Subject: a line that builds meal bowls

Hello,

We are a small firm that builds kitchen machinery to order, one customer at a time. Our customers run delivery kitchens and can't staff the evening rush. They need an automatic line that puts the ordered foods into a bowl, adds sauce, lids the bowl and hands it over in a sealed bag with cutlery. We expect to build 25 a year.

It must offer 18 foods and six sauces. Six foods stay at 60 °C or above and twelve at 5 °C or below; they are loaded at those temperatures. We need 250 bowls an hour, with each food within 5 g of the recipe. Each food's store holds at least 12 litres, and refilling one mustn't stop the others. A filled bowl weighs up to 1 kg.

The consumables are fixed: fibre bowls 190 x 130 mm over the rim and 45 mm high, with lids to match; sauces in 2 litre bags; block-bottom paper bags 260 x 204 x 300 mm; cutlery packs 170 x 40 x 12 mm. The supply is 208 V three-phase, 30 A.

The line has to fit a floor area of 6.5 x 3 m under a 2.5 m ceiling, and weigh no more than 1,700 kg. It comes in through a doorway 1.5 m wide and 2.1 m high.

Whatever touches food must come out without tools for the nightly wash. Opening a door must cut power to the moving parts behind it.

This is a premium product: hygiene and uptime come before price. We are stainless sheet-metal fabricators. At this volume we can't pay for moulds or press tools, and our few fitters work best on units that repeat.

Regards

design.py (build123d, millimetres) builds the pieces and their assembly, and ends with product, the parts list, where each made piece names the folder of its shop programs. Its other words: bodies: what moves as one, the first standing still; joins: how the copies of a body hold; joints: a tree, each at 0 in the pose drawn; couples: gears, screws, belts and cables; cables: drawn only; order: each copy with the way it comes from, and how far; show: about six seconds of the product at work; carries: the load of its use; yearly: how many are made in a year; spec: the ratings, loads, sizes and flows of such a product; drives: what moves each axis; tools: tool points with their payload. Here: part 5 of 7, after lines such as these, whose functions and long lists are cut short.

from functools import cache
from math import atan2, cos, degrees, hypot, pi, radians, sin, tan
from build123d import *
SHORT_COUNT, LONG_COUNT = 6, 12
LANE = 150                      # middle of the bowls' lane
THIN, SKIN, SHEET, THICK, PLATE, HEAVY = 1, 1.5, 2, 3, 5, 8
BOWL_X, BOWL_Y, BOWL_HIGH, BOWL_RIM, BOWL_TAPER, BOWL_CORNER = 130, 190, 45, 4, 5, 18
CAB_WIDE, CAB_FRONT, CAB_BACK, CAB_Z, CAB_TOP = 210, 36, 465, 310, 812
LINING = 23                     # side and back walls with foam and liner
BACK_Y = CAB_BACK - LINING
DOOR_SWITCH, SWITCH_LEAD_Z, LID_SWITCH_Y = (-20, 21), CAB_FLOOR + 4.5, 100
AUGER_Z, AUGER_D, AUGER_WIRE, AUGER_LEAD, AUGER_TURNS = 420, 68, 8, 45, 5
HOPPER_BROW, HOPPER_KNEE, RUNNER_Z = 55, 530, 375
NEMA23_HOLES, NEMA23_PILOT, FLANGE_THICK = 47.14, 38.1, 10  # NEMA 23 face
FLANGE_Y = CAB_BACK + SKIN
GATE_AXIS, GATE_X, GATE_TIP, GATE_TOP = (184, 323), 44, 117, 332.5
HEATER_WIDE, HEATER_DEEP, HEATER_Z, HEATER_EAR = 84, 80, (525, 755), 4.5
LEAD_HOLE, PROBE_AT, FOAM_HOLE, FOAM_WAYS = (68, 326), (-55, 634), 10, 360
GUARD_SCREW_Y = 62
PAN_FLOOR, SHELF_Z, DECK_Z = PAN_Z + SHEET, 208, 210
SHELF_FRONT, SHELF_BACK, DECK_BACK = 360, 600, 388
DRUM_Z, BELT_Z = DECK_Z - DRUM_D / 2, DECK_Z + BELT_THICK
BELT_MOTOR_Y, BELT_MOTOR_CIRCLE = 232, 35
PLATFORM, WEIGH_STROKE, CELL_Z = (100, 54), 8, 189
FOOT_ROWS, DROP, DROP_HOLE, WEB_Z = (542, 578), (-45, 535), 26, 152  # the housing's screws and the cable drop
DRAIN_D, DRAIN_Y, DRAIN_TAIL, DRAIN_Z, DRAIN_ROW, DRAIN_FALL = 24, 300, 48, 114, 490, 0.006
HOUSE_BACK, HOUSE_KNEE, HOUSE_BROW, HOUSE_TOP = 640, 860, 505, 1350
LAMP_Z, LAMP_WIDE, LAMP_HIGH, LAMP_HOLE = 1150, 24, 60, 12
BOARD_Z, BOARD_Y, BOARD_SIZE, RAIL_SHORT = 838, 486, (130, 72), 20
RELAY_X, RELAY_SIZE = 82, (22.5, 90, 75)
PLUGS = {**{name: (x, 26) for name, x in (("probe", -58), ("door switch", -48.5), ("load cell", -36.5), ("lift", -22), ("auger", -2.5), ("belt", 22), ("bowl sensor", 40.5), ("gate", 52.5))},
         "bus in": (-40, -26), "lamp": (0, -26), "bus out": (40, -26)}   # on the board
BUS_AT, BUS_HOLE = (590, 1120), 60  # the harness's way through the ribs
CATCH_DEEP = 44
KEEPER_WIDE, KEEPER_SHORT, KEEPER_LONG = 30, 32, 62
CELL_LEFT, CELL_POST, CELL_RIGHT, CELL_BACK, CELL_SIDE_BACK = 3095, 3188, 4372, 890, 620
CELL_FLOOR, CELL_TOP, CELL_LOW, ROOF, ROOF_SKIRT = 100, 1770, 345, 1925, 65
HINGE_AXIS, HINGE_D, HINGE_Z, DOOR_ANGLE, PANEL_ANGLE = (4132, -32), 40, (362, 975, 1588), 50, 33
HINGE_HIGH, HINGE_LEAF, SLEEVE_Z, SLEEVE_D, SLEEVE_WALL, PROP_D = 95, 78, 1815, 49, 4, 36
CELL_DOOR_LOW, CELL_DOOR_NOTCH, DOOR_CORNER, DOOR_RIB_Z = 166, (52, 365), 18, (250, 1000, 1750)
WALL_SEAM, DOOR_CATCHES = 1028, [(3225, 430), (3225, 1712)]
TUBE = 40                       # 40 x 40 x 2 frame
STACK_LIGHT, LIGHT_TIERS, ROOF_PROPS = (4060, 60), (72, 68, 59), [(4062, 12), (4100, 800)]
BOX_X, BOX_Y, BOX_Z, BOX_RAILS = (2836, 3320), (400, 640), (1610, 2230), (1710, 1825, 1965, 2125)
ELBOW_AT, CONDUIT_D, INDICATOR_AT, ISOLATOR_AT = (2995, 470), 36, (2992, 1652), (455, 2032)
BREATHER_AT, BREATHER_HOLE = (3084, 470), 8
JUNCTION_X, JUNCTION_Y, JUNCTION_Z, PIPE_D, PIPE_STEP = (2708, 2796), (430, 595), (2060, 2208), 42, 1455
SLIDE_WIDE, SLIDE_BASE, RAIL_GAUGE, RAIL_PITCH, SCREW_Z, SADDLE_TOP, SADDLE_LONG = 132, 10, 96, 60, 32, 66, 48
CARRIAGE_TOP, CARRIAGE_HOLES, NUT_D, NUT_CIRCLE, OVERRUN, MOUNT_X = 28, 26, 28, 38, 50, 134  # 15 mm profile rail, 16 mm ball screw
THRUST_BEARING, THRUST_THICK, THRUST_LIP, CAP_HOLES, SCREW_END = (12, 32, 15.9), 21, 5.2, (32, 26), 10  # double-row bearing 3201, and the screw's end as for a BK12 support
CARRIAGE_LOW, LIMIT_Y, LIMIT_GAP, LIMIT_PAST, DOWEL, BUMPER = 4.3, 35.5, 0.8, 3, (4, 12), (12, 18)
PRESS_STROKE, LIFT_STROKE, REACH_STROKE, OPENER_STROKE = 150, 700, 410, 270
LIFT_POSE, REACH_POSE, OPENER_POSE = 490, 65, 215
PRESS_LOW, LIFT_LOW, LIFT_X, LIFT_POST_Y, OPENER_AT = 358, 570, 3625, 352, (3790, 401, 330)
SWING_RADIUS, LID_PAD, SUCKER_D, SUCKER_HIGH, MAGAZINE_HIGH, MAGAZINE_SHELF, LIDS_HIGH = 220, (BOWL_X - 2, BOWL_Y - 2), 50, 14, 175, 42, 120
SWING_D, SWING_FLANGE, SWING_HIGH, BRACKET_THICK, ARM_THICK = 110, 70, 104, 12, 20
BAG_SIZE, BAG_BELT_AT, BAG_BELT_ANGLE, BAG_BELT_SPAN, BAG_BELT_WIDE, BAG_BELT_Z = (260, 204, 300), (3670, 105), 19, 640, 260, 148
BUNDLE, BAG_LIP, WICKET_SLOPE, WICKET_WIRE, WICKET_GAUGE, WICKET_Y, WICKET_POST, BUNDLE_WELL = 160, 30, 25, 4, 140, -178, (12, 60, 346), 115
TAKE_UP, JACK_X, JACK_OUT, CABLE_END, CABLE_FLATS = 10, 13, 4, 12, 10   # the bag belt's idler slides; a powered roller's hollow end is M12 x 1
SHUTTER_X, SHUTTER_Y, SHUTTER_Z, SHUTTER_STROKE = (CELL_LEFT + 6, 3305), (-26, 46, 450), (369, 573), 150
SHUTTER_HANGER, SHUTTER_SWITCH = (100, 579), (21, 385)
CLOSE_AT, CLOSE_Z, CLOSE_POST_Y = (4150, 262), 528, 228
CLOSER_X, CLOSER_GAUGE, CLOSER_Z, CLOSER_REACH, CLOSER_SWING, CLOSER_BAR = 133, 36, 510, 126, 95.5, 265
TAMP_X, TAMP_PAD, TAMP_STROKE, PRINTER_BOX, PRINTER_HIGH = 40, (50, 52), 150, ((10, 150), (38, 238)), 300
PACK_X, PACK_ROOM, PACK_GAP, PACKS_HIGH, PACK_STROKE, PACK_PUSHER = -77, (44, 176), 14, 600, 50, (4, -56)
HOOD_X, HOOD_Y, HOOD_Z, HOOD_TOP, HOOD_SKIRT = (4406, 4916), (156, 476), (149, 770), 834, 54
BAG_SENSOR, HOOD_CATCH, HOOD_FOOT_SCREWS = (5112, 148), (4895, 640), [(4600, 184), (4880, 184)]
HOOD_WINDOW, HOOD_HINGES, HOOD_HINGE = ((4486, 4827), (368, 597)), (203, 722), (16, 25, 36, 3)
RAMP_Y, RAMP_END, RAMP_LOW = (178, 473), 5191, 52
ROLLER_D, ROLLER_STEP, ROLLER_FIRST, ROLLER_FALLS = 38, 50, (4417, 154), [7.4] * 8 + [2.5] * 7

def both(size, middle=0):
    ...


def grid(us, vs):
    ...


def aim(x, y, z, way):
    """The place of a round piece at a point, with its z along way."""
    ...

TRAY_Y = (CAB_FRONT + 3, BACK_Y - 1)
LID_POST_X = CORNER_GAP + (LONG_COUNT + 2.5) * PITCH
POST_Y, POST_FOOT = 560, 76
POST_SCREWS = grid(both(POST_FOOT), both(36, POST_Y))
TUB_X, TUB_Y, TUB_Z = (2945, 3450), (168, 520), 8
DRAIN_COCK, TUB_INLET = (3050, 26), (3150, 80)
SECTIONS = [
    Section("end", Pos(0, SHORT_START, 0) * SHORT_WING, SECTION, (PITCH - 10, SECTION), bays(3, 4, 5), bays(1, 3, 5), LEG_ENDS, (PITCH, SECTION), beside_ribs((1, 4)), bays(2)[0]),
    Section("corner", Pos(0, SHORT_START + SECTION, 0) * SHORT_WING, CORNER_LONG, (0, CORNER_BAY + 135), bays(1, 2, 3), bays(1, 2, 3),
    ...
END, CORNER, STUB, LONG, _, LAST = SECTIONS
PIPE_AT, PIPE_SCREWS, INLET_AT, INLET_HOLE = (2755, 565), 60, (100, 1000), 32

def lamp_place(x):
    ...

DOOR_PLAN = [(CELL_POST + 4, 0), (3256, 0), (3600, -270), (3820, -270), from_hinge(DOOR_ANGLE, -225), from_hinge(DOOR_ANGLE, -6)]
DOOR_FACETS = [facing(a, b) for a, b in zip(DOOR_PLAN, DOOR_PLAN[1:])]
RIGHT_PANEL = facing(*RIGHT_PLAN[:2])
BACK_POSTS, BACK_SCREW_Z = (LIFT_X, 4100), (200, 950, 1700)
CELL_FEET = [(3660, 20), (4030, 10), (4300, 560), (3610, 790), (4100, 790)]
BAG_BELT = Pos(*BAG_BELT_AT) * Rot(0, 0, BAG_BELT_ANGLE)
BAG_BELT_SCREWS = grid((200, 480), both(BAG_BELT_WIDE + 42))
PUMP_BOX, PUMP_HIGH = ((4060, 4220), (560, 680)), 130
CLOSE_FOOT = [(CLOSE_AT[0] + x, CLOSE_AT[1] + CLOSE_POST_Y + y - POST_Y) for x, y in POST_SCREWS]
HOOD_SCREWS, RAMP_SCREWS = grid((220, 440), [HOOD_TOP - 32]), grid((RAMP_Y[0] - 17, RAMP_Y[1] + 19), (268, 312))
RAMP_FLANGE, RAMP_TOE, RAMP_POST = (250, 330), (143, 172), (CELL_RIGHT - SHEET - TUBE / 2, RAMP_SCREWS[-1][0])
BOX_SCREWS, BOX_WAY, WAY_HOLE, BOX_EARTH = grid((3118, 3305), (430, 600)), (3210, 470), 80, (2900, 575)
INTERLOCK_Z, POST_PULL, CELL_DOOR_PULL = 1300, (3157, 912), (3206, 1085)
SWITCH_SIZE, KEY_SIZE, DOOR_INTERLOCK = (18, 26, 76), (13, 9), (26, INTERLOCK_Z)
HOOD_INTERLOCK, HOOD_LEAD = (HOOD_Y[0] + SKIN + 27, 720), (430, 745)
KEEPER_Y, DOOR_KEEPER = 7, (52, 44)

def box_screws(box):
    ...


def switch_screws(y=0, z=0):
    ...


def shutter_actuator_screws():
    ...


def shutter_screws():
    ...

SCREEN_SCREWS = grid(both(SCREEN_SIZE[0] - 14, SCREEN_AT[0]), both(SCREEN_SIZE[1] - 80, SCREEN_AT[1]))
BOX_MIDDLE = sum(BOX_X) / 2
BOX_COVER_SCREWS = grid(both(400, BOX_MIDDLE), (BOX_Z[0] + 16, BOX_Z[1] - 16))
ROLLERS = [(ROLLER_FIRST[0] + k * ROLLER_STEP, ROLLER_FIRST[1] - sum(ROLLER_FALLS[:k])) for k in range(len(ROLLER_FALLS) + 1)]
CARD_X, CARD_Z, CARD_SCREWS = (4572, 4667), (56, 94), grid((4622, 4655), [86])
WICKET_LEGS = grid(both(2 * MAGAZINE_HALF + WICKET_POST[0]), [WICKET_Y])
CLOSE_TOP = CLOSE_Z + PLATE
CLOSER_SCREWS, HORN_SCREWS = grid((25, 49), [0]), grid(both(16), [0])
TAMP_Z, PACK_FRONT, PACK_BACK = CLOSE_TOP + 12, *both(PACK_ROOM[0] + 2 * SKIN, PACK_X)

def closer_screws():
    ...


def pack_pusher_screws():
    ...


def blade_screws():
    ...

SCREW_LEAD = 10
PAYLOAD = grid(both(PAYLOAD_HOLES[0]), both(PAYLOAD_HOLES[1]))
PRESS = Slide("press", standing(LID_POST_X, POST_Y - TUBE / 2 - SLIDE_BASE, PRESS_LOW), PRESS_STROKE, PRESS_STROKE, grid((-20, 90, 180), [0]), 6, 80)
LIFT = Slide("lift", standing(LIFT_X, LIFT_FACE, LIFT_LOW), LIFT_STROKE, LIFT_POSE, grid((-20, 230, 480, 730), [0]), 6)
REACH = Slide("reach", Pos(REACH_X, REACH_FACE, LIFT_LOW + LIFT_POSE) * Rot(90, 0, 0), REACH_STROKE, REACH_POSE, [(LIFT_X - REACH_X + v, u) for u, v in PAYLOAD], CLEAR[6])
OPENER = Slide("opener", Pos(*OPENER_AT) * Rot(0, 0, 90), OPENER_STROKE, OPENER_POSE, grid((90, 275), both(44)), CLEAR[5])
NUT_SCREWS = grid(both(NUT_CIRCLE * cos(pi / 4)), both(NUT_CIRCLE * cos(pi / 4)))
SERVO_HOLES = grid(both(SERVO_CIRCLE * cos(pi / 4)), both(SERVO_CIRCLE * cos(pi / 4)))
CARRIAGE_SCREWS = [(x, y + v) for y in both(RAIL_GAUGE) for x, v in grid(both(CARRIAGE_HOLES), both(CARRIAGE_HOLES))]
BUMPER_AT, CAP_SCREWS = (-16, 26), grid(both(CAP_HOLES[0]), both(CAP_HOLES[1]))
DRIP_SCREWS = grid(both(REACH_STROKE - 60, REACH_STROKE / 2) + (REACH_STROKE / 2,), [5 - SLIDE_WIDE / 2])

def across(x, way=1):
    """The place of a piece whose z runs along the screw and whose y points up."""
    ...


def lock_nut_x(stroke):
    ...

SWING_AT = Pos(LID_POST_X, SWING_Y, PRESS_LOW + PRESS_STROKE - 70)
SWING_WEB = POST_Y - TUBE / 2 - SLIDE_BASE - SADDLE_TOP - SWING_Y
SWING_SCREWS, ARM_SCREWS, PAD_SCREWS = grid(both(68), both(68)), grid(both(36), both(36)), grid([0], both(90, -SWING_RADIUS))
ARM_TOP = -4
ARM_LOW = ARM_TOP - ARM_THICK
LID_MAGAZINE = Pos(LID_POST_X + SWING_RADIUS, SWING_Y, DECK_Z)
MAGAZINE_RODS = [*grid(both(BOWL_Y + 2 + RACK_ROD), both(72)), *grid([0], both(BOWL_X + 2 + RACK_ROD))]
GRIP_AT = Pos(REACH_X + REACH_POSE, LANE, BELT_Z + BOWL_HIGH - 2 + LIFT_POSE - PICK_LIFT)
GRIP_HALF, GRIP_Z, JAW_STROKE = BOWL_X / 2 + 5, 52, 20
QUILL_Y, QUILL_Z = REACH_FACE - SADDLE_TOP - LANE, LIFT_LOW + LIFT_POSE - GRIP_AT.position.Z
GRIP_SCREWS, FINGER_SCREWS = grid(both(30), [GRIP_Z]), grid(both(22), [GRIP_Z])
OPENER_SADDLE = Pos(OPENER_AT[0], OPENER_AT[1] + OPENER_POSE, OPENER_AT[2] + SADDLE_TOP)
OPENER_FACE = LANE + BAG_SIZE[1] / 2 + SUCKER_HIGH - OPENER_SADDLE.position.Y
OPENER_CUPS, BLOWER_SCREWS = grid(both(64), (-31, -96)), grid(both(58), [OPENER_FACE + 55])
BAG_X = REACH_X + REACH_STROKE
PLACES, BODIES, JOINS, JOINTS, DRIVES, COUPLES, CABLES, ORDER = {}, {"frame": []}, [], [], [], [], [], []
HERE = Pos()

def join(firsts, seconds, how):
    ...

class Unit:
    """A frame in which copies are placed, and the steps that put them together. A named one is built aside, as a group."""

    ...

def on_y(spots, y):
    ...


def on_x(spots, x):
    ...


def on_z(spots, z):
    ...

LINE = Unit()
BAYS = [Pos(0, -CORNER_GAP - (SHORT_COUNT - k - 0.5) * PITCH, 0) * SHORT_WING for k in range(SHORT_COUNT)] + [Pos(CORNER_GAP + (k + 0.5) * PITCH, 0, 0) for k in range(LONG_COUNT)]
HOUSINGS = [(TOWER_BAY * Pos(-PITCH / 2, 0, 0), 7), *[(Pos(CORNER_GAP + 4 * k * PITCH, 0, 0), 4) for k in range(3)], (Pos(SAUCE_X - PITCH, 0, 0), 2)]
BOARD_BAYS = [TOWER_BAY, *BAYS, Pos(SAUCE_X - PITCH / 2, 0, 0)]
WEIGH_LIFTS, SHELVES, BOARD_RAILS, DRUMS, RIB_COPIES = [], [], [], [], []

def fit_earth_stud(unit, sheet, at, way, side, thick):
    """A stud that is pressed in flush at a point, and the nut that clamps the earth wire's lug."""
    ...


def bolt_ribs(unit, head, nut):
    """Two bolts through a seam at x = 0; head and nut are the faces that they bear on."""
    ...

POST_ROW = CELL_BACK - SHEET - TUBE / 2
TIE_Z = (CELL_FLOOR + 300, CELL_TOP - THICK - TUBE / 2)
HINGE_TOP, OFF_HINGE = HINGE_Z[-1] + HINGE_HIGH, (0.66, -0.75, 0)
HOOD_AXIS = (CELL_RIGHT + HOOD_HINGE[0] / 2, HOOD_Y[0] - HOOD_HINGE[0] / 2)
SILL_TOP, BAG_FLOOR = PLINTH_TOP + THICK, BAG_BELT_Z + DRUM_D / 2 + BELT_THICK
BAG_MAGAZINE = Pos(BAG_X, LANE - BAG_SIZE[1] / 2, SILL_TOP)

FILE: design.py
def fit_cell_frame():
    unit = LINE.aside("cell frame")
    floor = unit.put("Cell floor")
    unit.put("Levelling foot", *[Pos(x, y, CELL_FLOOR - HEAVY) for x, y in CELL_FEET], side="-z", travel=10)
    lift_post = unit.put("Lift post", Pos(LIFT_X, LIFT_POST_Y, CELL_FLOOR))
    back_posts = unit.put("Back post", *[Pos(x, POST_ROW, CELL_FLOOR) for x in BACK_POSTS])
    posts = unit.put("Corner post", Pos(*HINGE_AXIS, CELL_FLOOR) * Rot(0, 0, PANEL_ANGLE) * Pos(TUBE + 4, HINGE_D / 2 + SHEET + TUBE / 2))
    posts = posts + unit.put("Ramp post", Pos(*RAMP_POST, CELL_FLOOR) * Rot(0, 0, 90))
    join(floor, lift_post + back_posts + posts, "weld")  # TIG, in a fixture
    ties = unit.put("Tie", *[aim(LIFT_X, LIFT_POST_Y + TUBE / 2, z, "+y") for z in TIE_Z], side="-x")
    header = unit.put("Header", aim(BACK_POSTS[0] + TUBE / 2, POST_ROW, TIE_Z[1], "+x"), side="+y")
    join(ties, lift_post + back_posts[:1], "weld")
    join(header, back_posts, "weld")
    join(floor, unit.put("Opener stand", OPENER.place, side=[("+z", 500), ("+y", 500)]), "weld")
    plinth, right = unit.put("Plinth", side="-y"), unit.put("Lower right wall", side=(1, -1, 0)) + unit.put("Upper right wall", side=(1, -1, 0))
    sill = unit.put("Sill", side="-y", travel=140)
    join(plinth, floor + sill, "weld")
    join(right, posts, "weld")
    join(right[:1], floor, "weld")
    join(right[:1] + floor, unit.put("Ramp bar", side=[("+y", 60), ("+z", 30), ("+x", 60)]), "weld")
    magazine = unit.put("Bag magazine", BAG_MAGAZINE, side="-y", travel=200)
    join(sill, magazine, "weld")
    join(magazine, unit.put("Wicket post", *[BAG_MAGAZINE * Pos(x, y, WICKET_POST[1]) for x, y in WICKET_LEGS], side="-y", travel=100), "weld")
    ceiling = unit.put("Cell ceiling", travel=180)
    join(ceiling, lift_post + back_posts + posts + right[1:] + header, "weld")
    left = unit.put("Cell left wall", side=[("-z", 5), ("-x", 120)])
    shelf = unit.put("Box shelf", side="+y", travel=260)
    lid_post = unit.put("Lid post", Pos(LID_POST_X, POST_Y, SHELF_Z + PLATE), side="+y", travel=120)
    join(left, ceiling + shelf, "weld")
    join(lid_post, shelf + unit.put("Post foot", Pos(LID_POST_X, 0, 0), side="-z"), "weld")
    join(left, unit.put("Pull", Pos(POST_PULL[0], 0, POST_PULL[1]), side="-y", travel=10), "weld")
    join(left, unit.put("Door keeper", *[Pos(CELL_POST, KEEPER_Y, z) for _, z in DOOR_CATCHES], side="-y"), "weld")
    roof = unit.put("Roof box", travel=180)
    prop = unit.put("Roof prop", *[Pos(x, y, CELL_TOP) for x, y in ROOF_PROPS], travel=180)
    cap = unit.put("Roof cap", travel=80)
    join(ceiling, prop + unit.put("Roof trunk", travel=180), "weld")
    join(ceiling, roof, "glue")  # structural silicone, which also seals it
    join(cap, right[1:] + prop, "weld")
    for z in HINGE_Z:
        join([right[z > WALL_SEAM]], unit.put("Cell hinge pin half", Pos(*HINGE_AXIS, z) * Rot(0, 0, PANEL_ANGLE), side=OFF_HINGE), "weld")
    join(right[:1], unit.put("Hood hinge pin half", *[Pos(*HOOD_AXIS, z) * Rot(0, 0, 90) for z in HOOD_HINGES], side="+x"), "weld")
    for wall, piece in zip(right, ("Lower narrow pane", "Upper narrow pane")):
        join([wall], unit.put(piece, RIGHT_PANEL.location * Pos(0, 0, -SHEET), side=[("+y", 170), ("-x", 60), ("+y", 300), ("-x", 250), ("+y", 500)]), "glue")  # glazing tape
    join(right[:1], unit.put("Lead bush", aim(CELL_RIGHT, *HOOD_LEAD, "+x"), side="+x", travel=14), "snap")
    unit.put("Door interlock", Pos(CELL_POST, *DOOR_INTERLOCK), side="-y")
    unit.screws("ISO7380", 4, 10, on_x(switch_screws(*DOOR_INTERLOCK), CELL_POST - SHEET), "-x")
    fit_shutter(unit)
    unit.put("Vacuum pump", side=[("+z", 400), ("-x", 170), ("+y", 420)])
    unit.screws("ISO4762", 5, 16, on_z(box_screws(PUMP_BOX), CELL_FLOOR - HEAVY), "-z")
    LINE.take(unit, "+z", 1400)
    LINE.screws("ISO4762", 5, 12, on_z([(LID_POST_X + x, y) for x, y in POST_SCREWS], SHELF_Z + PLATE), "+z")
    bolt_ribs(LINE.at(Pos(CELL_LEFT, 0, 0)), -SHEET, SHEET)
    return cap


def fit_shutter(unit):
    wall, (y, z) = CELL_LEFT + SHEET, SHUTTER_SWITCH
    unit.put("Door interlock", Pos(wall, y, z), side="-z", travel=100)
    unit.motor("Shutter actuator", "Shutter actuator rod", Pos(wall, *SHUTTER_HANGER) * Rot(0, 0, -90), "shutter", "+x", 60, rated=30, peak=50, speed=250)
    unit.screws("ISO7380", 4, 10, on_x(switch_screws(y, z) + shutter_actuator_screws(), CELL_LEFT), "-x")
    group = unit.aside("shutter", body="shutter")
    leaf = group.put("Shutter")
    join(leaf, group.put("Interlock key", Pos(SHUTTER_X[0] + 5, SHUTTER_Y[1] - KEY_SIZE[1], z + SHUTTER_STROKE), side="-y", travel=20), "glue")
    unit.take(group, [("-z", 250), ("-y", 500)])
    unit.screws("ISO7380", 4, 8, on_z(shutter_screws(), SHUTTER_HANGER[1] - SKIN), "-z", "shutter")
    unit.joint("shutter", "slide", (wall, *SHUTTER_HANGER), "-z", range=[0, SHUTTER_STROKE])


# ---------------------------------------------------------------- the cell's slides and tools
def fit_slide(slide, on, servo, **rating):
    """Builds a slide on the bench, and gives its group."""
    name, rotor, title, stroke = slide.name, slide.name + " screw", slide.name.capitalize(), slide.stroke
    unit = Unit(slide.place, name + " slide", body=on)
    base, carriages, top = unit.put(f"{title} base"), [], CARRIAGE_LOW - LIMIT_GAP
    join(base, unit.put("Dowel 4x12", *[Pos(x, y, top - DOWEL[1]) for x, y in slide.dowels], travel=14), "press")
    for y in both(RAIL_GAUGE):
        carriages += unit.step(unit.lay(f"{title} rail", Pos(0, y, 0)) + unit.lay("Press carriage" if slide is PRESS else "Carriage", Pos(slide.pose, y, 0), body=name), "+z", 20)[1:]
    covered = [spot for spot in slide.rail_screws if abs(spot[0] - slide.pose) < slide.carriage / 2 + 6]
    unit.screws("ISO4762", 4, 16, on_z([spot for spot in slide.rail_screws if spot not in covered], 10), "+z")
    away = [round(v * 110, 3) for v in unit.way("+x" if 2 * slide.pose < stroke else "-x")]
    unit.put("Cap screw M4x16", *[Pos(x, y, 10) for x, y in covered], travel=18, aside={copy: away for copy in carriages})
    unit.put("Limit sensor", *[Pos(x, y, top) for x, y in slide.limits], side="-z", travel=16)

    group, nut_face = unit.aside(rotor), slide.pose + SADDLE_LONG / 2
    screw, nut = group.step(group.lay(f"{title} ball screw", across(0), body=rotor) + group.lay("Ball nut", across(nut_face), body=name))
    group.put("Saddle", across(slide.pose), side="-x", travel=slide.pose + 100, body=name)
    group.screws("ISO4762", 5, 20, on_x([(u, SCREW_Z + v) for u, v in NUT_SCREWS], nut_face + 10), "+x", name)
    place = aim(-OVERRUN, 0, SCREW_Z, "-x")
    rings = group.step(group.lay("Bearing 6001 inner ring", place, body=rotor) + group.lay("Bearing 6001 outer ring", place), "-x", 40)
    end = group.aside(f"{name} idle block", across(-OVERRUN))
    join(end.put("Screw block"), end.put("End bumper", Pos(*BUMPER_AT, 0)), "glue")
    group.take(end, "-x", 60)
    end, seated = group.aside(f"{name} thrust block", across(stroke + OVERRUN + THRUST_THICK)), THRUST_LIP - THRUST_THICK
    seat, cap = end.put("Thrust block"), seated + THRUST_BEARING[2]
    thrust = end.step(end.lay("Bearing 3201 inner ring", Pos(0, 0, seated), body=rotor) + end.lay("Bearing 3201 outer ring", Pos(0, 0, seated)), "+z", 20)
    end.put("Thrust cap", Pos(0, 0, cap), travel=10)
    end.screws("ISO7380", 4, 10, on_z(CAP_SCREWS, cap + THICK), "+z")
    join(seat, end.put("End bumper", aim(*BUMPER_AT, -THRUST_THICK, "-z"), side="-z"), "glue")
    group.take(end, "+x", 70)
    join([screw], rings[:1] + thrust[:1], "press")
    group.put("Thin nut M12", across(lock_nut_x(stroke)), side="+x", travel=30, body=rotor)  # with thread locker
    coupling = group.put("Coupling", across(stroke + MOUNT_X - 54), side="+x", travel=30, body=rotor)
    unit.take(group, "+z", 80)
    unit.screws("ISO4762", 4, 16, on_z([(slide.pose + x, y) for x, y in CARRIAGE_SCREWS], CARRIAGE_TOP + 10), "+z", name)
    unit.put("Servo mount", across(stroke + MOUNT_X), side="+x", travel=20)
    unit.screws("ISO10642", 5, 20, on_z(slide.block_screws, -SLIDE_BASE), "-z")
    motor = unit.step(unit.lay(servo, across(stroke + MOUNT_X)) + unit.lay(servo + " shaft", across(stroke + MOUNT_X), body=rotor), "+x", 50)
    unit.screws("ISO4762", 5, 16, on_x([(u, SCREW_Z + v) for u, v in SERVO_HOLES], stroke + MOUNT_X + 7), "+x")
    join(coupling, [screw, motor[1]], "clamp")
    if slide is REACH:
        unit.put("Drip tray", side="-y", travel=30)
        unit.screws("ISO7380", 3, 6, on_z(DRIP_SCREWS, THIN), "+z", travel=75)

    unit.joint(name, "slide", (slide.pose, 0, SCREW_Z), "+x", range=[-slide.pose, stroke - slide.pose])
    unit.joint(rotor, "hinge", (0, 0, SCREW_Z), "-x")
    COUPLES.append({"follows": rotor, "drive": name, "ratio": 360 / SCREW_LEAD, "between": [screw, nut], "unit": True})  # bought as one unit with a right-hand thread, which isn't drawn
    DRIVES.append({"joint": name, "by": motor, **rating})
    return unit


def bolt_to_post(slide):
    LINE.at(slide.place).put("Cap screw M6x12", *[aim(x, y, -SLIDE_BASE - SHEET, "-z") for x, y in slide.fixings], side=[("-z", 55), ("-y", 100), ("-z", 520)])


def fit_lidder():
    # The servo could press with 700 N; the current limit of its drive holds it to 400 N, and a lid takes 250.
    LINE.take(fit_slide(PRESS, "frame", "Braked servo", rated=300, peak=400, speed=250, brake=True), [("-y", 30), ("+x", 130), ("+y", 500)])
    bolt_to_post(PRESS)
    unit, swing = LINE.aside("lid arm", SWING_AT, "press"), "lid swing"
    site = LINE.at(SWING_AT, "press")
    way_in = [("-y", 120), ("+x", 220), ("-y", 420)]
    site.put("Swing bracket", side=way_in)
    site.put("Cap screw M6x20", *[aim(v, SWING_WEB - BRACKET_THICK, 70 + u, "-y") for u, v in PAYLOAD], side=way_in)
    site.motor("Swing actuator", "Swing actuator flange", HERE, swing, [("+z", 20), *way_in], 0, rated=6, peak=18, speed=180)
    site.put("Countersunk screw M5x20", *[aim(x, y, 0, "-z") for x, y in SWING_SCREWS], side=[("-z", 60), *way_in])
    unit.put("Lid arm", body=swing)
    plate = unit.put("Lid pad", Pos(0, -SWING_RADIUS, ARM_LOW), side="-z", body=swing)
    unit.screws("ISO4762", 4, 25, on_z(PAD_SCREWS, ARM_TOP), "+z", swing)
    join(plate, unit.put("Pad facing", Pos(0, -SWING_RADIUS, ARM_LOW - HEAVY), side="-z", body=swing), "glue")  # food-grade silicone
    unit.put("Vacuum cup 50", aim(0, -SWING_RADIUS, ARM_LOW, "-z"), side="-z", travel=20, body=swing)
    LINE.take(unit, [("-z", 8), ("+x", 200), ("-y", 500)])
    site.put("Cap screw M6x30", *[aim(x, y, ARM_LOW, "-z") for x, y in ARM_SCREWS], side=[("-z", 60), *way_in], body=swing)
    site.joint(swing, "hinge", (0, 0, 0), "+z", range=[0, 120])

    magazine = LINE.aside("lid magazine", LID_MAGAZINE)
    plate = magazine.put("Magazine plate")
    rods = magazine.put("Magazine rod", *[Pos(x, y, THICK) for x, y in MAGAZINE_RODS])
    shelf = magazine.put("Magazine shelf", travel=MAGAZINE_HIGH)
    join(plate + shelf, rods, "weld")
    LINE.take(magazine, [("+z", 20), ("-y", 600)])
    join(plate, ["Cell deck-1"], "weld")  # plug welds
    join(shelf, LINE.put("Lid stack", LID_MAGAZINE * Pos(0, 0, MAGAZINE_SHELF + THICK), side=[("+z", MAGAZINE_HIGH - MAGAZINE_SHELF + 5), ("-y", 600)]), "rests")


def fit_bowl_handler():
    LINE.take(fit_slide(LIFT, "frame", "Braked servo", rated=700, peak=2100, speed=500, brake=True), [("-y", 100), ("+z", 80), ("-y", 500)])
    bolt_to_post(LIFT)
    LINE.take(fit_slide(REACH, "lift", "Servo", rated=360, peak=1080, speed=500), "-y", 500)
    LINE.at(REACH.place, "lift").screws("ISO4762", 6, 20, on_z(REACH.fixings, 0), "+z")
    unit = LINE.aside("hand", GRIP_AT, "reach")
    unit.put("Quill")
    unit.motor("Gripper", "Gripper jaw", HERE, "jaw", "-y", 40, rated=60, peak=100, speed=50)
    unit.screws("ISO4762", 5, 16, on_y(GRIP_SCREWS, QUILL_Y), "+y")
    for body, turn, side, way in (("reach", 180, "-x", -1), ("jaw", 0, "+x", 1)):
        unit.put("Finger", Rot(0, 0, turn), side=side, travel=20, body=body)
        unit.screws("ISO7380", 4, 8, on_x(FINGER_SCREWS, way * (GRIP_HALF + SKIN)), side, body)
    LINE.take(unit, "-y", 400)
    site = LINE.at(GRIP_AT, "reach")
    site.screws("ISO4762", 6, 20, on_y([(u, QUILL_Z + v) for u, v in PAYLOAD], QUILL_Y - SLIDE_BASE), "-y")
    site.joint("jaw", "slide", (GRIP_HALF, 0, GRIP_Z), "+x", range=[0, JAW_STROKE])
    site.put("Lidded bowl", Pos(0, 0, 2 - BOWL_HIGH), side="-y", travel=400)


def fit_roller(unit, piece, joint, x, ys, z, side, turn=0, **rating):
    """A roller that turns on its own axle, between two cheeks that screws hold it to; a powered one has a nut on its far end."""
    place = aim(x, ys[0], z, "+y") * Rot(0, 0, turn)
    pair = unit.step(unit.lay(piece + " axle", place) + unit.lay(piece, place, body=joint), side, 80)
    unit.joint(joint, "hinge", (x, ys[0], z), "+y")
    if rating:
        DRIVES.append({"joint": joint, "by": pair, **rating})
    return pair[1:]


def fit_bagger():
    unit, ys = LINE.aside("bag belt", BAG_BELT), both(BAG_BELT_WIDE + 10)
    cheeks = both(ys[1] - ys[0] + 2 * SHEET)
    bed = unit.put("Bag belt bed")
    for y, way in zip(cheeks, (-1, 1)):
        join(bed, unit.put("Take-up lug", Plane((JACK_X, y, BAG_BELT_Z), x_dir=(0, way, 0), z_dir=(1, 0, 0)).location, side=(0, way, 0), travel=20), "weld")
    idler = fit_roller(unit, "Belt idler", "bag idler", 0, ys, BAG_BELT_Z, "-x")
    driver = fit_roller(unit, "Drum motor", "bag drum", BAG_BELT_SPAN, ys, BAG_BELT_Z, "+x", 90, rated=2, peak=4, speed=360)
    unit.screws("ISO7380", 6, 12, [(BAG_BELT_SPAN, cheeks[0], BAG_BELT_Z)], "-y")
    unit.put("Thin nut M12", aim(BAG_BELT_SPAN, cheeks[1], BAG_BELT_Z, "+y"), side="+y", travel=14)
    for y, side in zip(cheeks, ("-y", "+y")):
        unit.screws("ISO4762", 6, 12, [(0, y, BAG_BELT_Z)], side)
    unit.screws("ISO4762", 4, 25, on_x(grid(both(2 * (cheeks[1] + JACK_OUT)), [BAG_BELT_Z]), 30), "+x")
    belt = unit.put("Bag belt", Pos(0, 0, BAG_BELT_Z), in_place="wound")  # laid round the drums and spliced hot
    COUPLES.append({"follows": "bag idler", "drive": "bag drum", "between": idler + driver, "belt": belt[0]})
    LINE.take(unit, [("+x", 15), ("+y", 82), ("+z", 620), ("-y", 82), (tuple(-BAG_BELT.x_axis.direction), 345), ("-y", 700)])
    LINE.at(BAG_BELT).screws("ISO7380", 5, 10, on_z(BAG_BELT_SCREWS, CELL_FLOOR + SHEET), "+z")


def fit_closing_station():
    """The belt stops the open bag here: a cutlery pack drops in, two bars pinch the mouth, and the order's label seals it."""
    unit = LINE.aside("closing station", Pos(*CLOSE_AT, 0))
    foot = unit.put("Post foot", Pos(0, CLOSE_POST_Y - POST_Y, CELL_FLOOR - SHELF_Z))
    post = unit.put("Closing post", Pos(0, CLOSE_POST_Y, CELL_FLOOR + PLATE))
    shelf = unit.put("Closing shelf")
    join(post, foot + shelf, "weld")
    join(shelf, unit.put("Utensil chute"), "weld")
    for k, (y, turn, axis) in enumerate(zip(both(CLOSER_GAUGE), (180, 0), ("+x", "-x")), 1):
        joint, place = f"closer {k}", Pos(CLOSER_X, y, CLOSER_Z)
        group = unit.aside(joint, place * Rot(turn, 0, 0), joint)
        join(group.put("Closer arm"), group.put("Closer bar", aim(0, CLOSER_REACH, 0, "-x"), side="-x"), "weld")
        unit.motor("Closer servo", "Closer horn", place, joint, "-z", 60, rated=1.2, peak=4, speed=180)
        unit.screws("ISO7380", 4, 10, on_z(closer_screws()[k - 1::2], CLOSE_TOP), "+z")
        unit.take(group, [("-x", 5), ("-z", 60)])
        unit.screws("ISO7380", 4, 10, on_x([(y + u, CLOSER_Z) for u, _ in HORN_SCREWS], CLOSER_X), "-x", joint)
        unit.joint(joint, "hinge", (CLOSER_X, y, CLOSER_Z), axis, range=[0, CLOSER_SWING])
    group = unit.aside("utensil pusher")
    place = Plane((*PACK_PUSHER, CLOSE_TOP), x_dir=(0, 1, 0), z_dir=(1, 0, 0)).location
    group.motor("Utensil actuator", "Utensil actuator rod", place, "utensil pusher", "+z", 60, rated=30, peak=50, speed=125)
    group.put("Utensil blade", side="-x", travel=20, body="utensil pusher")
    group.screws("ISO7380", 4, 8, on_x(blade_screws(), PACK_PUSHER[0] - SKIN), "-x", "utensil pusher")
    unit.take(group)
    unit.screws("ISO7380", 4, 10, on_z(pack_pusher_screws(), CLOSE_Z), "-z")
    unit.joint("utensil pusher", "slide", (*PACK_PUSHER, CLOSE_TOP), "-x", range=[0, PACK_STROKE])
    unit.motor("Label printer", "Label tamp", HERE, "label tamp", "+z", 60, rated=20, peak=40, speed=300)
    unit.screws("ISO7380", 5, 10, on_z(box_screws(PRINTER_BOX), CLOSE_Z), "-z")
    unit.joint("label tamp", "slide", (TAMP_X, 0, TAMP_Z), "-z", range=[0, TAMP_STROKE])
    LINE.take(unit, [("+z", 240), ("-x", 360), ("+y", 800)])
    LINE.screws("ISO4762", 5, 12, on_z(CLOSE_FOOT, CELL_FLOOR + PLATE), "+z")


def fit_opener():
    LINE.take(fit_slide(OPENER, "frame", "Servo", rated=360, peak=1080, speed=500), [("+z", 30), ("+y", 600)])
    LINE.at(OPENER.place).screws("ISO4762", 5, 16, on_z(OPENER.fixings, 0), "+z", travel=90)
    unit = LINE.aside("opener arm", OPENER_SADDLE, "opener")
    unit.put("Opener arm")
    unit.put("Vacuum cup 50", *[aim(x, OPENER_FACE, z, "-y") for x, z in OPENER_CUPS], side="-y", travel=10)
    unit.put("Bag blower")
    unit.screws("ISO7380", 5, 10, on_z(BLOWER_SCREWS, PLATE + SHEET), "+z")
    LINE.take(unit, [("+z", 140), ("+y", 650)])
    LINE.at(OPENER_SADDLE, "opener").screws("ISO4762", 6, 12, on_z([(v, u) for u, v in PAYLOAD], PLATE), "+z")
    store = LINE.at(BAG_MAGAZINE)
    store.put("Flat bags", side=[("+z", 100), ("-y", 300)], body="flat bags")
    store.joint("flat bags", "slide", (0, WICKET_Y, WICKET_POST[2]), "+z", range=[0, 260], loose=True)
    # The belt carries the bag out by friction, the rollers the closed one; each is given a loose slide
    LINE.put("Bag", Pos(BAG_X, LANE, BAG_FLOOR), side=[("-y", 2), ("+z", 420), ("-y", 400)], body="bag")
    LINE.joint("bag", "slide", (BAG_X, LANE, BAG_FLOOR), tuple(BAG_BELT.x_axis.direction), range=[0, 560], loose=True, after={"opener": OPENER_STROKE - OPENER_POSE})


# ---------------------------------------------------------------- door, roof and back
def fit_cell_door(cap):
    unit, left = LINE.aside("cell door", body="cell door"), DOOR_FACETS[1]
    inward, outward = tuple(-left.z_dir), tuple(left.z_dir)
    door = unit.put("Cell door")
    stile = unit.put("Door stile", side="+x")
    join(door, stile, "weld")
    ribs = unit.put("Door rib", *[Pos(0, 0, z) for z in DOOR_RIB_Z], side="+y", travel=100)
    join(door + stile, ribs, "weld")
    for k in range(2):  # closed tubes behind the middle pillar keep the open skin from twisting
        join(door + ribs[k:k + 2], unit.put("Door brace", Pos(DOOR_PLAN[2][0] + 8 + TUBE / 2, DOOR_PLAN[2][1] + SHEET + TUBE / 2, DOOR_RIB_Z[k] + THICK), side="+y", travel=100), "weld")
    join(door, unit.put("Pull", Pos(CELL_DOOR_PULL[0], 0, CELL_DOOR_PULL[1]), side="-y", travel=10), "weld")
    sockets = unit.put("Cell hinge socket half", *[Pos(*HINGE_AXIS, z) * Rot(0, 0, DOOR_ANGLE) for z in HINGE_Z], side=OFF_HINGE)
    join(stile, sockets, "weld")
    join(sockets[-1:], unit.put("Hinge tube", Pos(*HINGE_AXIS, HINGE_TOP)), "weld")
    for piece in ("Small pane", "Notched pane"):
        join(door, unit.put(piece, left.location * Pos(0, 0, -SHEET), side="+y"), "glue")  # glazing tape
    for piece in ("Upper wrapped pane", "Lower wrapped pane"):
        join(door + stile, unit.put(piece, side="+y", travel=100), "glue")
    screen, glass = unit.lay("Touch screen", left.location), unit.lay("Touch screen glass", left.location)
    unit.step(screen + glass, outward, 60)
    join(screen, glass, "glue")
    unit.put("Button screw M3x6", *[left.location * aim(u, v, -SHEET, "-z") for u, v in SCREEN_SCREWS], side=inward, travel=8)
    join(door, unit.put("Door catch", *[aim(x, 0, z, "-y") for x, z in DOOR_CATCHES], side="-y", travel=12), "snap")  # magnets hold this door, the tower's and the hood's shut, which the joints don't say
    join(door, unit.put("Interlock key", Pos(DOOR_PLAN[0][0] + 1, SHEET, INTERLOCK_Z), side="+y", travel=20), "glue")
    LINE.hang(unit, (*HINGE_AXIS, HINGE_Z[0]), "+z", 60, OFF_HINGE, 170)
    join(cap, LINE.put("Hinge sleeve", Pos(*HINGE_AXIS, SLEEVE_Z), travel=130), "weld")

    names, z = LINE.lay("Stack light foot", Pos(*STACK_LIGHT, ROOF)), ROOF + 25
    for colour, high in zip(("black", "white", "blue"), LIGHT_TIERS):
        names, z = names + LINE.lay(f"Stack light {colour} tier", Pos(*STACK_LIGHT, z)), z + high
    join(cap, LINE.step(names, "+z", 20)[:1], "snap")
    LINE.put("Cell back", side="+y")
    LINE.screws("ISO7380", 4, 6, on_y(grid(BACK_POSTS, BACK_SCREW_Z), CELL_BACK), "+y")


# ---------------------------------------------------------------- electrical box inside
BOX_WALL = BOX_Y[0] + SKIN
# piece: (wide, high, deep), rail, where each copy stands along x
DIN_DEVICES = {
    "Residual-current breaker": ((72, 85, 75), 0, [2900]), "Electronic fuses": ((80, 80, 100), 0, [3060]), "Terminal strip": ((160, 60, 110), 0, [3210]),
    "Circuit breakers": ((234, 85, 75), 1, [2972]), "Contactor": ((45, 85, 95), 1, [3117, 3167]), "Safety relay": ((45, 100, 115), 1, [3220]),
    "Power supply": ((110, 125, 150), 2, [2900, 3015]), "Servo drive": ((42, 110, 140), 2, [3097, 3142, 3187, 3232]),
    "Computer": ((90, 150, 130), 3, [2915]), "Input and output module": ((100, 100, 75), 3, [3030]), "Heater relays": ((110, 100, 110), 3, [3160])}


def fit_electrical_box():
    feed = LINE.aside("supply pipe")
    foot = feed.put("Pipe foot", Pos(*PIPE_AT, HOUSE_TOP))
    lower = feed.put("Lower pipe", Pos(*PIPE_AT, HOUSE_TOP + PLATE))
    upper = feed.put("Upper pipe", Pos(*PIPE_AT, PIPE_STEP))
    junction = feed.put("Junction box")
    conduit = feed.put("Conduit", side="-z")
    elbow = feed.put("Conduit elbow", Pos(*ELBOW_AT, BOX_Z[0]), side="+x")
    join(lower, foot + upper, "weld")
    join(junction, upper + conduit, "clamp")
    join(elbow, conduit, "clamp")
    LINE.take(feed)
    LINE.screws("ISO7380", 5, 10, on_z(grid(both(PIPE_SCREWS, PIPE_AT[0]), PIPE_AT[1:]), HOUSE_TOP - SKIN), "-z")
    join(foot, LINE.put("Shelf bush", aim(*PIPE_AT, HOUSE_TOP, "-z"), side="-z", travel=16), "snap")

    unit = LINE.aside("electrical box")
    shell = unit.put("Box shell")
    bottom = unit.put("Box floor", side="-z")
    join(shell, bottom + unit.put("Box top"), "weld")
    fit_earth_stud(unit, bottom, (*BOX_EARTH, BOX_Z[0]), "+z", "-z", THICK)
    rails = unit.put("Box rail", *[Pos(BOX_MIDDLE, BOX_WALL, z) for z in BOX_RAILS], side="+y", travel=260)
    join(shell, rails, "weld")  # spot welds
    isolator = aim(BOX_X[1], *ISOLATOR_AT, "+x")
    unit.put("Isolator switch", isolator, side=[("-x", 20), ("+y", 260)])
    unit.put("Isolator handle", isolator, side="+x", travel=20)
    unit.screws("ISO7380", 3, 10, on_x(grid(ISOLATOR_AT[:1], both(100, ISOLATOR_AT[1])), BOX_X[1] + 4), "+x")
    for piece, (_, rail, xs) in DIN_DEVICES.items():
        join(rails[rail:rail + 1], unit.put(piece, *[Pos(x, BOX_WALL, BOX_RAILS[rail]) for x in xs], side="+y", travel=260), "snap")
    place = aim(INDICATOR_AT[0], BOX_Y[0], INDICATOR_AT[1], "-y")
    join(shell, unit.step(unit.lay("Voltage indicator", place) + unit.lay("Voltage indicator lamp", place * Pos(0, 0, 22)), "-y", 12)[:1], "snap")
    LINE.take(unit, "+z", 340)
    join(bottom, elbow + LINE.put("Breather", aim(*BREATHER_AT, BOX_Z[0], "-z"), side="-z", travel=12), "snap")
    LINE.put("Button screw M5x10", *[Pos(x, y, BOX_Z[0] + THICK) for x, y in BOX_SCREWS], side=[("+z", 45), ("+y", 260)])
    join(bottom, LINE.put("Way bush", aim(*BOX_WAY, BOX_Z[0] - PLATE, "-z"), side=[("-z", 60), ("+x", 260), ("-y", 700)]), "snap")
    LINE.put("Box cover", side=[("+y", 2), ("+z", 340)])
    LINE.screws("ISO7380", 4, 6, on_y(BOX_COVER_SCREWS, BOX_Y[1] + SKIN), "+y")


# ---------------------------------------------------------------- outfeed
BAG_START, BAG_RUN = 4630, 400


def on_ramp(x):
    """The height of the line that lies on the rollers of the ramp's upper slope."""
    slope = ROLLER_FALLS[0] / ROLLER_STEP
    return ROLLER_FIRST[1] - slope * (x - ROLLER_FIRST[0]) + ROLLER_D / 2 * hypot(1, slope)


def fit_outfeed():
    unit = LINE.aside("ramp")
    sides = unit.put("Near ramp side") + unit.put("Far ramp side", side="+y")
    join(sides, unit.put("Ramp stop", side="+x"), "weld")
    for k, (x, z) in enumerate(ROLLERS, 1):
        fit_roller(unit, "Roller" if k > 1 else "Motor roller", f"roller {k}", x, RAMP_Y, z, "+z" if k > 1 else "-z", **({} if k > 1 else {"rated": 2, "peak": 3, "speed": 450}))
    unit.screws("ISO7380", 6, 12, on_y(ROLLERS, RAMP_Y[0] - THICK), "-y")
    unit.screws("ISO7380", 6, 12, on_y(ROLLERS[1:], RAMP_Y[1] + THICK), "+y")
    unit.put("Thin nut M12", aim(ROLLER_FIRST[0], RAMP_Y[1] + THICK, ROLLER_FIRST[1], "+y"), side="+y", travel=14)
    join(sides[1:], unit.put("Bag sensor", aim(BAG_SENSOR[0], RAMP_Y[1], BAG_SENSOR[1], "-y"), side="-y", travel=12), "snap")
    unit.put("Roller driver", side="-z")
    unit.screws("ISO7380", 3, 10, on_y(CARD_SCREWS, RAMP_Y[0] - THICK), "-y")
    LINE.take(unit, "+x")
    LINE.screws("ISO7380", 5, 10, on_x(RAMP_SCREWS[:2], CELL_RIGHT + THICK), "+x")
    LINE.screws("ISO7380", 5, 10, on_x(RAMP_SCREWS[2:], CELL_RIGHT - 2 * SHEET), "-x", travel=55)
    LINE.nuts(5, on_x(RAMP_SCREWS[2:], CELL_RIGHT + THICK), "+x")

    start, tilt = (BAG_START, sum(RAMP_Y) / 2, on_ramp(BAG_START)), degrees(atan2(ROLLER_FALLS[0], ROLLER_STEP))
    LINE.put("Closed bag", Pos(*start) * Rot(0, tilt, 0), body="closed bag", travel=200)
    LINE.joint("closed bag", "slide", start, tuple(Vector(BAG_RUN, 0, -25).normalized()), range=[0, BAG_RUN], loose=True)

    hood = LINE.aside("hood")
    lid, wall = hood.put("Hood lid"), hood.put("Hood wall", side="-z")
    keeper = hood.put("Short keeper", Pos(HOOD_X[1] - SKIN - KEEPER_WIDE / 2, HOOD_Y[0] + SKIN + CATCH_DEEP, HOOD_CATCH[1]), side="-y", travel=100)
    join(wall, lid + keeper, "weld")
    hood.put("Door interlock", Pos(HOOD_X[1] - SKIN, *HOOD_INTERLOCK) * Rot(0, 180, 0), side="-y")
    hood.screws("ISO7380", 4, 10, on_x(switch_screws(*HOOD_INTERLOCK), HOOD_X[1]), "+x")
    LINE.take(hood, "+z", 700)
    LINE.screws("ISO7380", 4, 6, on_x(HOOD_SCREWS, CELL_RIGHT + SKIN), "+x")
    LINE.screws("ISO7380", 3, 6, on_y(HOOD_FOOT_SCREWS, HOOD_Y[1] + SKIN), "+y")
    leaf = LINE.aside("hood door", body="hood door")
    door = leaf.put("Hood door")
    join(door, leaf.put("Hood hinge socket half", *[Pos(*HOOD_AXIS, z) for z in HOOD_HINGES], side="-y"), "weld")
    join(door, leaf.put("Hood pane", aim(0, HOOD_Y[0] + SKIN, 0, "-y"), side="+y"), "glue")
    join(door, leaf.put("Magnetic catch", Pos(HOOD_CATCH[0], HOOD_Y[0] + SKIN + CATCH_DEEP, HOOD_CATCH[1]), side="+y"), "glue")
    join(door, leaf.put("Interlock key", Pos(HOOD_X[1] - SKIN - SWITCH_SIZE[0], HOOD_Y[0] + SKIN, HOOD_INTERLOCK[1]), side="+y"), "glue")
    LINE.hang(leaf, (*HOOD_AXIS, HOOD_HINGES[0]), "-z", 17, OFF_HINGE, 141)


# ================================================================ cables and hoses
# They end on plugs, ring terminals and push-in fittings that aren't drawn, and where they share a hole they run side by side, not through each other
RISER_Y, PLUG_Y, TRUNK_Z, FIELD_Z = 582, BOARD_Y + 8, 1480, BOX_RAILS[0] - 30
HARNESS = sorted((spot for spot in grid(range(-20, 21, 10), range(-20, 21, 10)) if 0 < hypot(*spot) < 24), key=lambda spot: hypot(*spot))
WAY_LANES = [spot for spot in grid(range(-27, 28, 9), range(-27, 28, 9)) if hypot(*spot) < 33]
HOSE_FINISH, EARTH_FINISH, LOOP_X = "#dfe6ea plastic", "#5fae3a plastic", 3712
LOOP_TOP = LIFT_LOW + LIFT_POSE + 110


def plug(name):
    """The last two corners of a cable that ends on a plug of the station's board."""
    x, y = PLUGS[name]
    return [(x, RISER_Y, BOARD_Z - y), (x, PLUG_Y, BOARD_Z - y)]


def from_pan(x=0):
    """Under the shelf's arch and up into the housing."""
    return [(x + DROP[0], SHELF_FRONT - 25, WEB_Z), (x + DROP[0], DROP[1], WEB_Z), (x + DROP[0], DROP[1], 270), (x + DROP[0], RISER_Y, 340), (x + DROP[0], RISER_Y, 480)]


def from_cabinet(x=0, lift=0):
    """Along the notch of the floor tray, and out through the back."""
    u, z = x + LEAD_HOLE[0], LEAD_HOLE[1] + lift
    return [(u, BACK_Y - 10, z), (u, RISER_Y, z), (u, RISER_Y, 480)]


def on_relay(up):
    return [(RELAY_X, RISER_Y, BOARD_Z + up), (RELAY_X, FLANGE_Y + RELAY_SIZE[2], BOARD_Z + up)]


def front_of(piece, copy=0, up=0):
    (_, _, deep), rail, xs = DIN_DEVICES[piece]
    return xs[copy], BOX_WALL + deep, BOX_RAILS[rail] + up


def to_box(end=None):
    """Up through the box's floor, to the terminal strip or to the front of a device."""
    u, v = WAY_LANES.pop()
    x, y = BOX_WAY[0] + u, BOX_WAY[1] + v
    if not end:
        return [(x, y, TRUNK_Z), (x, y, FIELD_Z)]
    return [(x, y, TRUNK_Z), (x, y, FIELD_Z - 35), (x, 600, FIELD_Z - 35), (end[0], 600, end[2]), end]


def in_harness(bay, x):
    """From a bay of either wing, through the ribs, into the cell."""
    u, v = HARNESS.pop(0)
    y, z = BUS_AT[0] + u, BUS_AT[1] + v
    start = tuple((bay * Pos(x, y, z)).position)
    return [start, *[(-y, y, z)] * (start[1] < 0), (CELL_LEFT + 55, y, z), (CELL_LEFT + 55, BOX_WAY[1], z + 150)]


def along_harness(bay, x=0, end=None):
    return in_harness(bay, x) + to_box(end)


def in_line(bay, corners):
    return [tuple((bay * Pos(*c)).position) for c in corners]

def wire_cabinet(unit, ends, x=0, lift=0, wide=CAB_WIDE, rise=0):
    """The leads of door switch, lid switch and probe; ends: where the two switches' leads go."""
    u, z, out = x + DOOR_SWITCH[0], SWITCH_LEAD_Z + lift, from_cabinet(x, lift)
    groove, rear = x + 3 * DOOR_SWITCH[0], TRAY_Y[1] - 40
    unit.cable(3, (u, CAB_FRONT + 3, z), (u, GUARD_SCREW_Y + 12, z), (groove, GUARD_SCREW_Y + 12, z), (groove, rear, z), (out[0][0], rear, z), *out, *ends[0])
    u, z, rear = x + wide / 2 - LINING - 4, CAB_TOP + rise - SKIN - 5 + lift, BACK_Y - 22
    unit.cable(3, (u, LID_SWITCH_Y + 12, z), (u, rear, z), (u, rear, RUNNER_Z + 40), (out[0][0], out[0][1], RUNNER_Z + 10), *out, *ends[1])
    u, z = x + PROBE_AT[0], PROBE_AT[1] + lift
    unit.cable(3, (u, CAB_BACK + 6, z), (u, RISER_Y, z), *plug("probe"))


def wire_lamp(unit, x=0):
    back = tuple((lamp_place(x) * Pos(0, 0, -SKIN - 5)).position)
    unit.cable(3, back, (x, 545, LAMP_Z - 4), (x, 545, 1000), *plug("lamp"))


def wire_weigh_lift(unit, joint):
    unit.cable(4, (-28, LANE + 8, 145), (-42, LANE + 22, 145), (-42, 280, 145), *from_pan(), *plug("lift"))
    unit.cable(3, (-26, LANE + 10, CELL_Z + 6, joint), (-26, 225, CELL_Z + 6, joint), (-36, 290, 158), *from_pan(), *plug("load cell"))


def wire_bowl_sensor(section, spot, x):
    """To the board of the station at x."""
    u, v = spot[0] - x, spot[1]
    LINE.at(section.place * Pos(x, 0, 0)).cable(3, (u, v, DECK_Z - 38), (u, v, WEB_Z - 6), (u, 310, WEB_Z - 6), (DROP[0], 310, WEB_Z), *from_pan()[1:], *plug("bowl sensor"))


def wire_stations():
    for k, place in enumerate(BAYS, 1):
        unit, motor_end = LINE.at(place), FLANGE_Y + FLANGE_THICK + 140
        unit.cable(6, (0, motor_end, AUGER_Z + 22), (0, motor_end, 560), (RELAY_X, RISER_Y, 700), *on_relay(-35))
        unit.cable(6, *on_relay(35)[::-1], *plug("auger"))  # with the supply of the board's gate output
        unit.cable(3, *on_relay(20)[::-1], *plug("door switch"))
        unit.cable(4, (LEAD_HOLE[0], GATE_AXIS[0] + 34, LEAD_HOLE[1]), *from_cabinet()[1:], *plug("gate"))
        wire_cabinet(unit, (on_relay(-20), on_relay(-8)))
        wire_lamp(unit)
        wire_weigh_lift(unit, WEIGH_LIFTS[k - 1])
        if k <= SHORT_COUNT:
            LINE.cable(6, *in_line(place, [(25, FLANGE_Y + HEATER_DEEP, 700), (25, 605, 700), (60, 610, 800)]), *along_harness(place, 60, front_of("Heater relays", up=10 * k - 35)))
    for section in SECTIONS:
        x = section.weighs[-1]
        unit = LINE.at(section.place * Pos(x, 0, 0))
        unit.cable(6, (section.drive - x - 17, BELT_MOTOR_Y + 115, DRUM_Z), (section.drive - x - 50, BELT_MOTOR_Y + 115, DRUM_Z), (section.drive - x - 80, 300, WEB_Z), (DROP[0], 300, WEB_Z), *from_pan()[1:], *plug("belt"))
        wire_bowl_sensor(section, section.sensors[0], x)
    wire_bowl_sensor(CORNER, CORNER.sensors[1], CORNER.weighs[1])
    drop = LAST.drops[-1]
    for x, y in LAST.sensors[1:]:
        LINE.cable(3, *in_line(LAST.place, [(x, y, DECK_Z - 38), (x, y, WEB_Z - 6), (x, 280, WEB_Z - 6), *from_pan(drop - DROP[0])[:2], (drop, DROP[1], TRUNK_Z)]), *to_box())
    firsts, x = [0], PLUGS["bus out"][0]
    for _, count in HOUSINGS[:-1]:
        firsts.append(firsts[-1] + count)
    for k, (a, b) in enumerate(zip(BOARD_BAYS, BOARD_BAYS[1:]), 1):  # from one housing to the next only CAN crosses
        turn = [(-BUS_AT[0], *BUS_AT)] * (a.position.Y < 0 <= b.position.Y)
        LINE.cable(4 if k in firsts else 8, *in_line(a, [*plug("bus out")[::-1], (x, *BUS_AT)]), *turn, *in_line(b, [(-x, *BUS_AT), *plug("bus in")]))
    for k in firsts:
        LINE.cable(9, *in_line(BOARD_BAYS[k], plug("bus in")[::-1]), *along_harness(BOARD_BAYS[k], -x - 20))


def lay_drains():
    """A hose runs from the first pan's elbow to the tub, falling all the way; the other pans' hoses are teed into it."""
    run, x = 0, TUB_INLET[0]
    tails = [in_line(s.place, [(s.drain[0], DRAIN_Y + DRAIN_TAIL, DRAIN_Z), (s.drain[0], DRAIN_ROW, DRAIN_Z)]) for s in SECTIONS[:-1]]
    plan = [tails[0][1][:2], (-DRAIN_ROW, DRAIN_ROW), (TUB_X[0] - 345, DRAIN_ROW), (TUB_X[0] - 95, TUB_Y[1] + 105), (x, TUB_Y[1] + 105)]
    main = [tails[0][0], tails[0][1]]
    for a, b in zip(plan, plan[1:]):
        run += hypot(b[0] - a[0], b[1] - a[1])
        main.append((*b, max(DRAIN_Z - DRAIN_FALL * run, TUB_INLET[1])))
    LINE.cable(DRAIN_D, *main, (x, TUB_Y[1] - 5, TUB_INLET[1]), finish=HOSE_FINISH)
    for start, (u, v, _) in tails[1:]:
        LINE.cable(DRAIN_D, start, (u, v, DRAIN_Z - DRAIN_FALL * (u - plan[0][0] + v - plan[0][1])), finish=HOSE_FINISH)
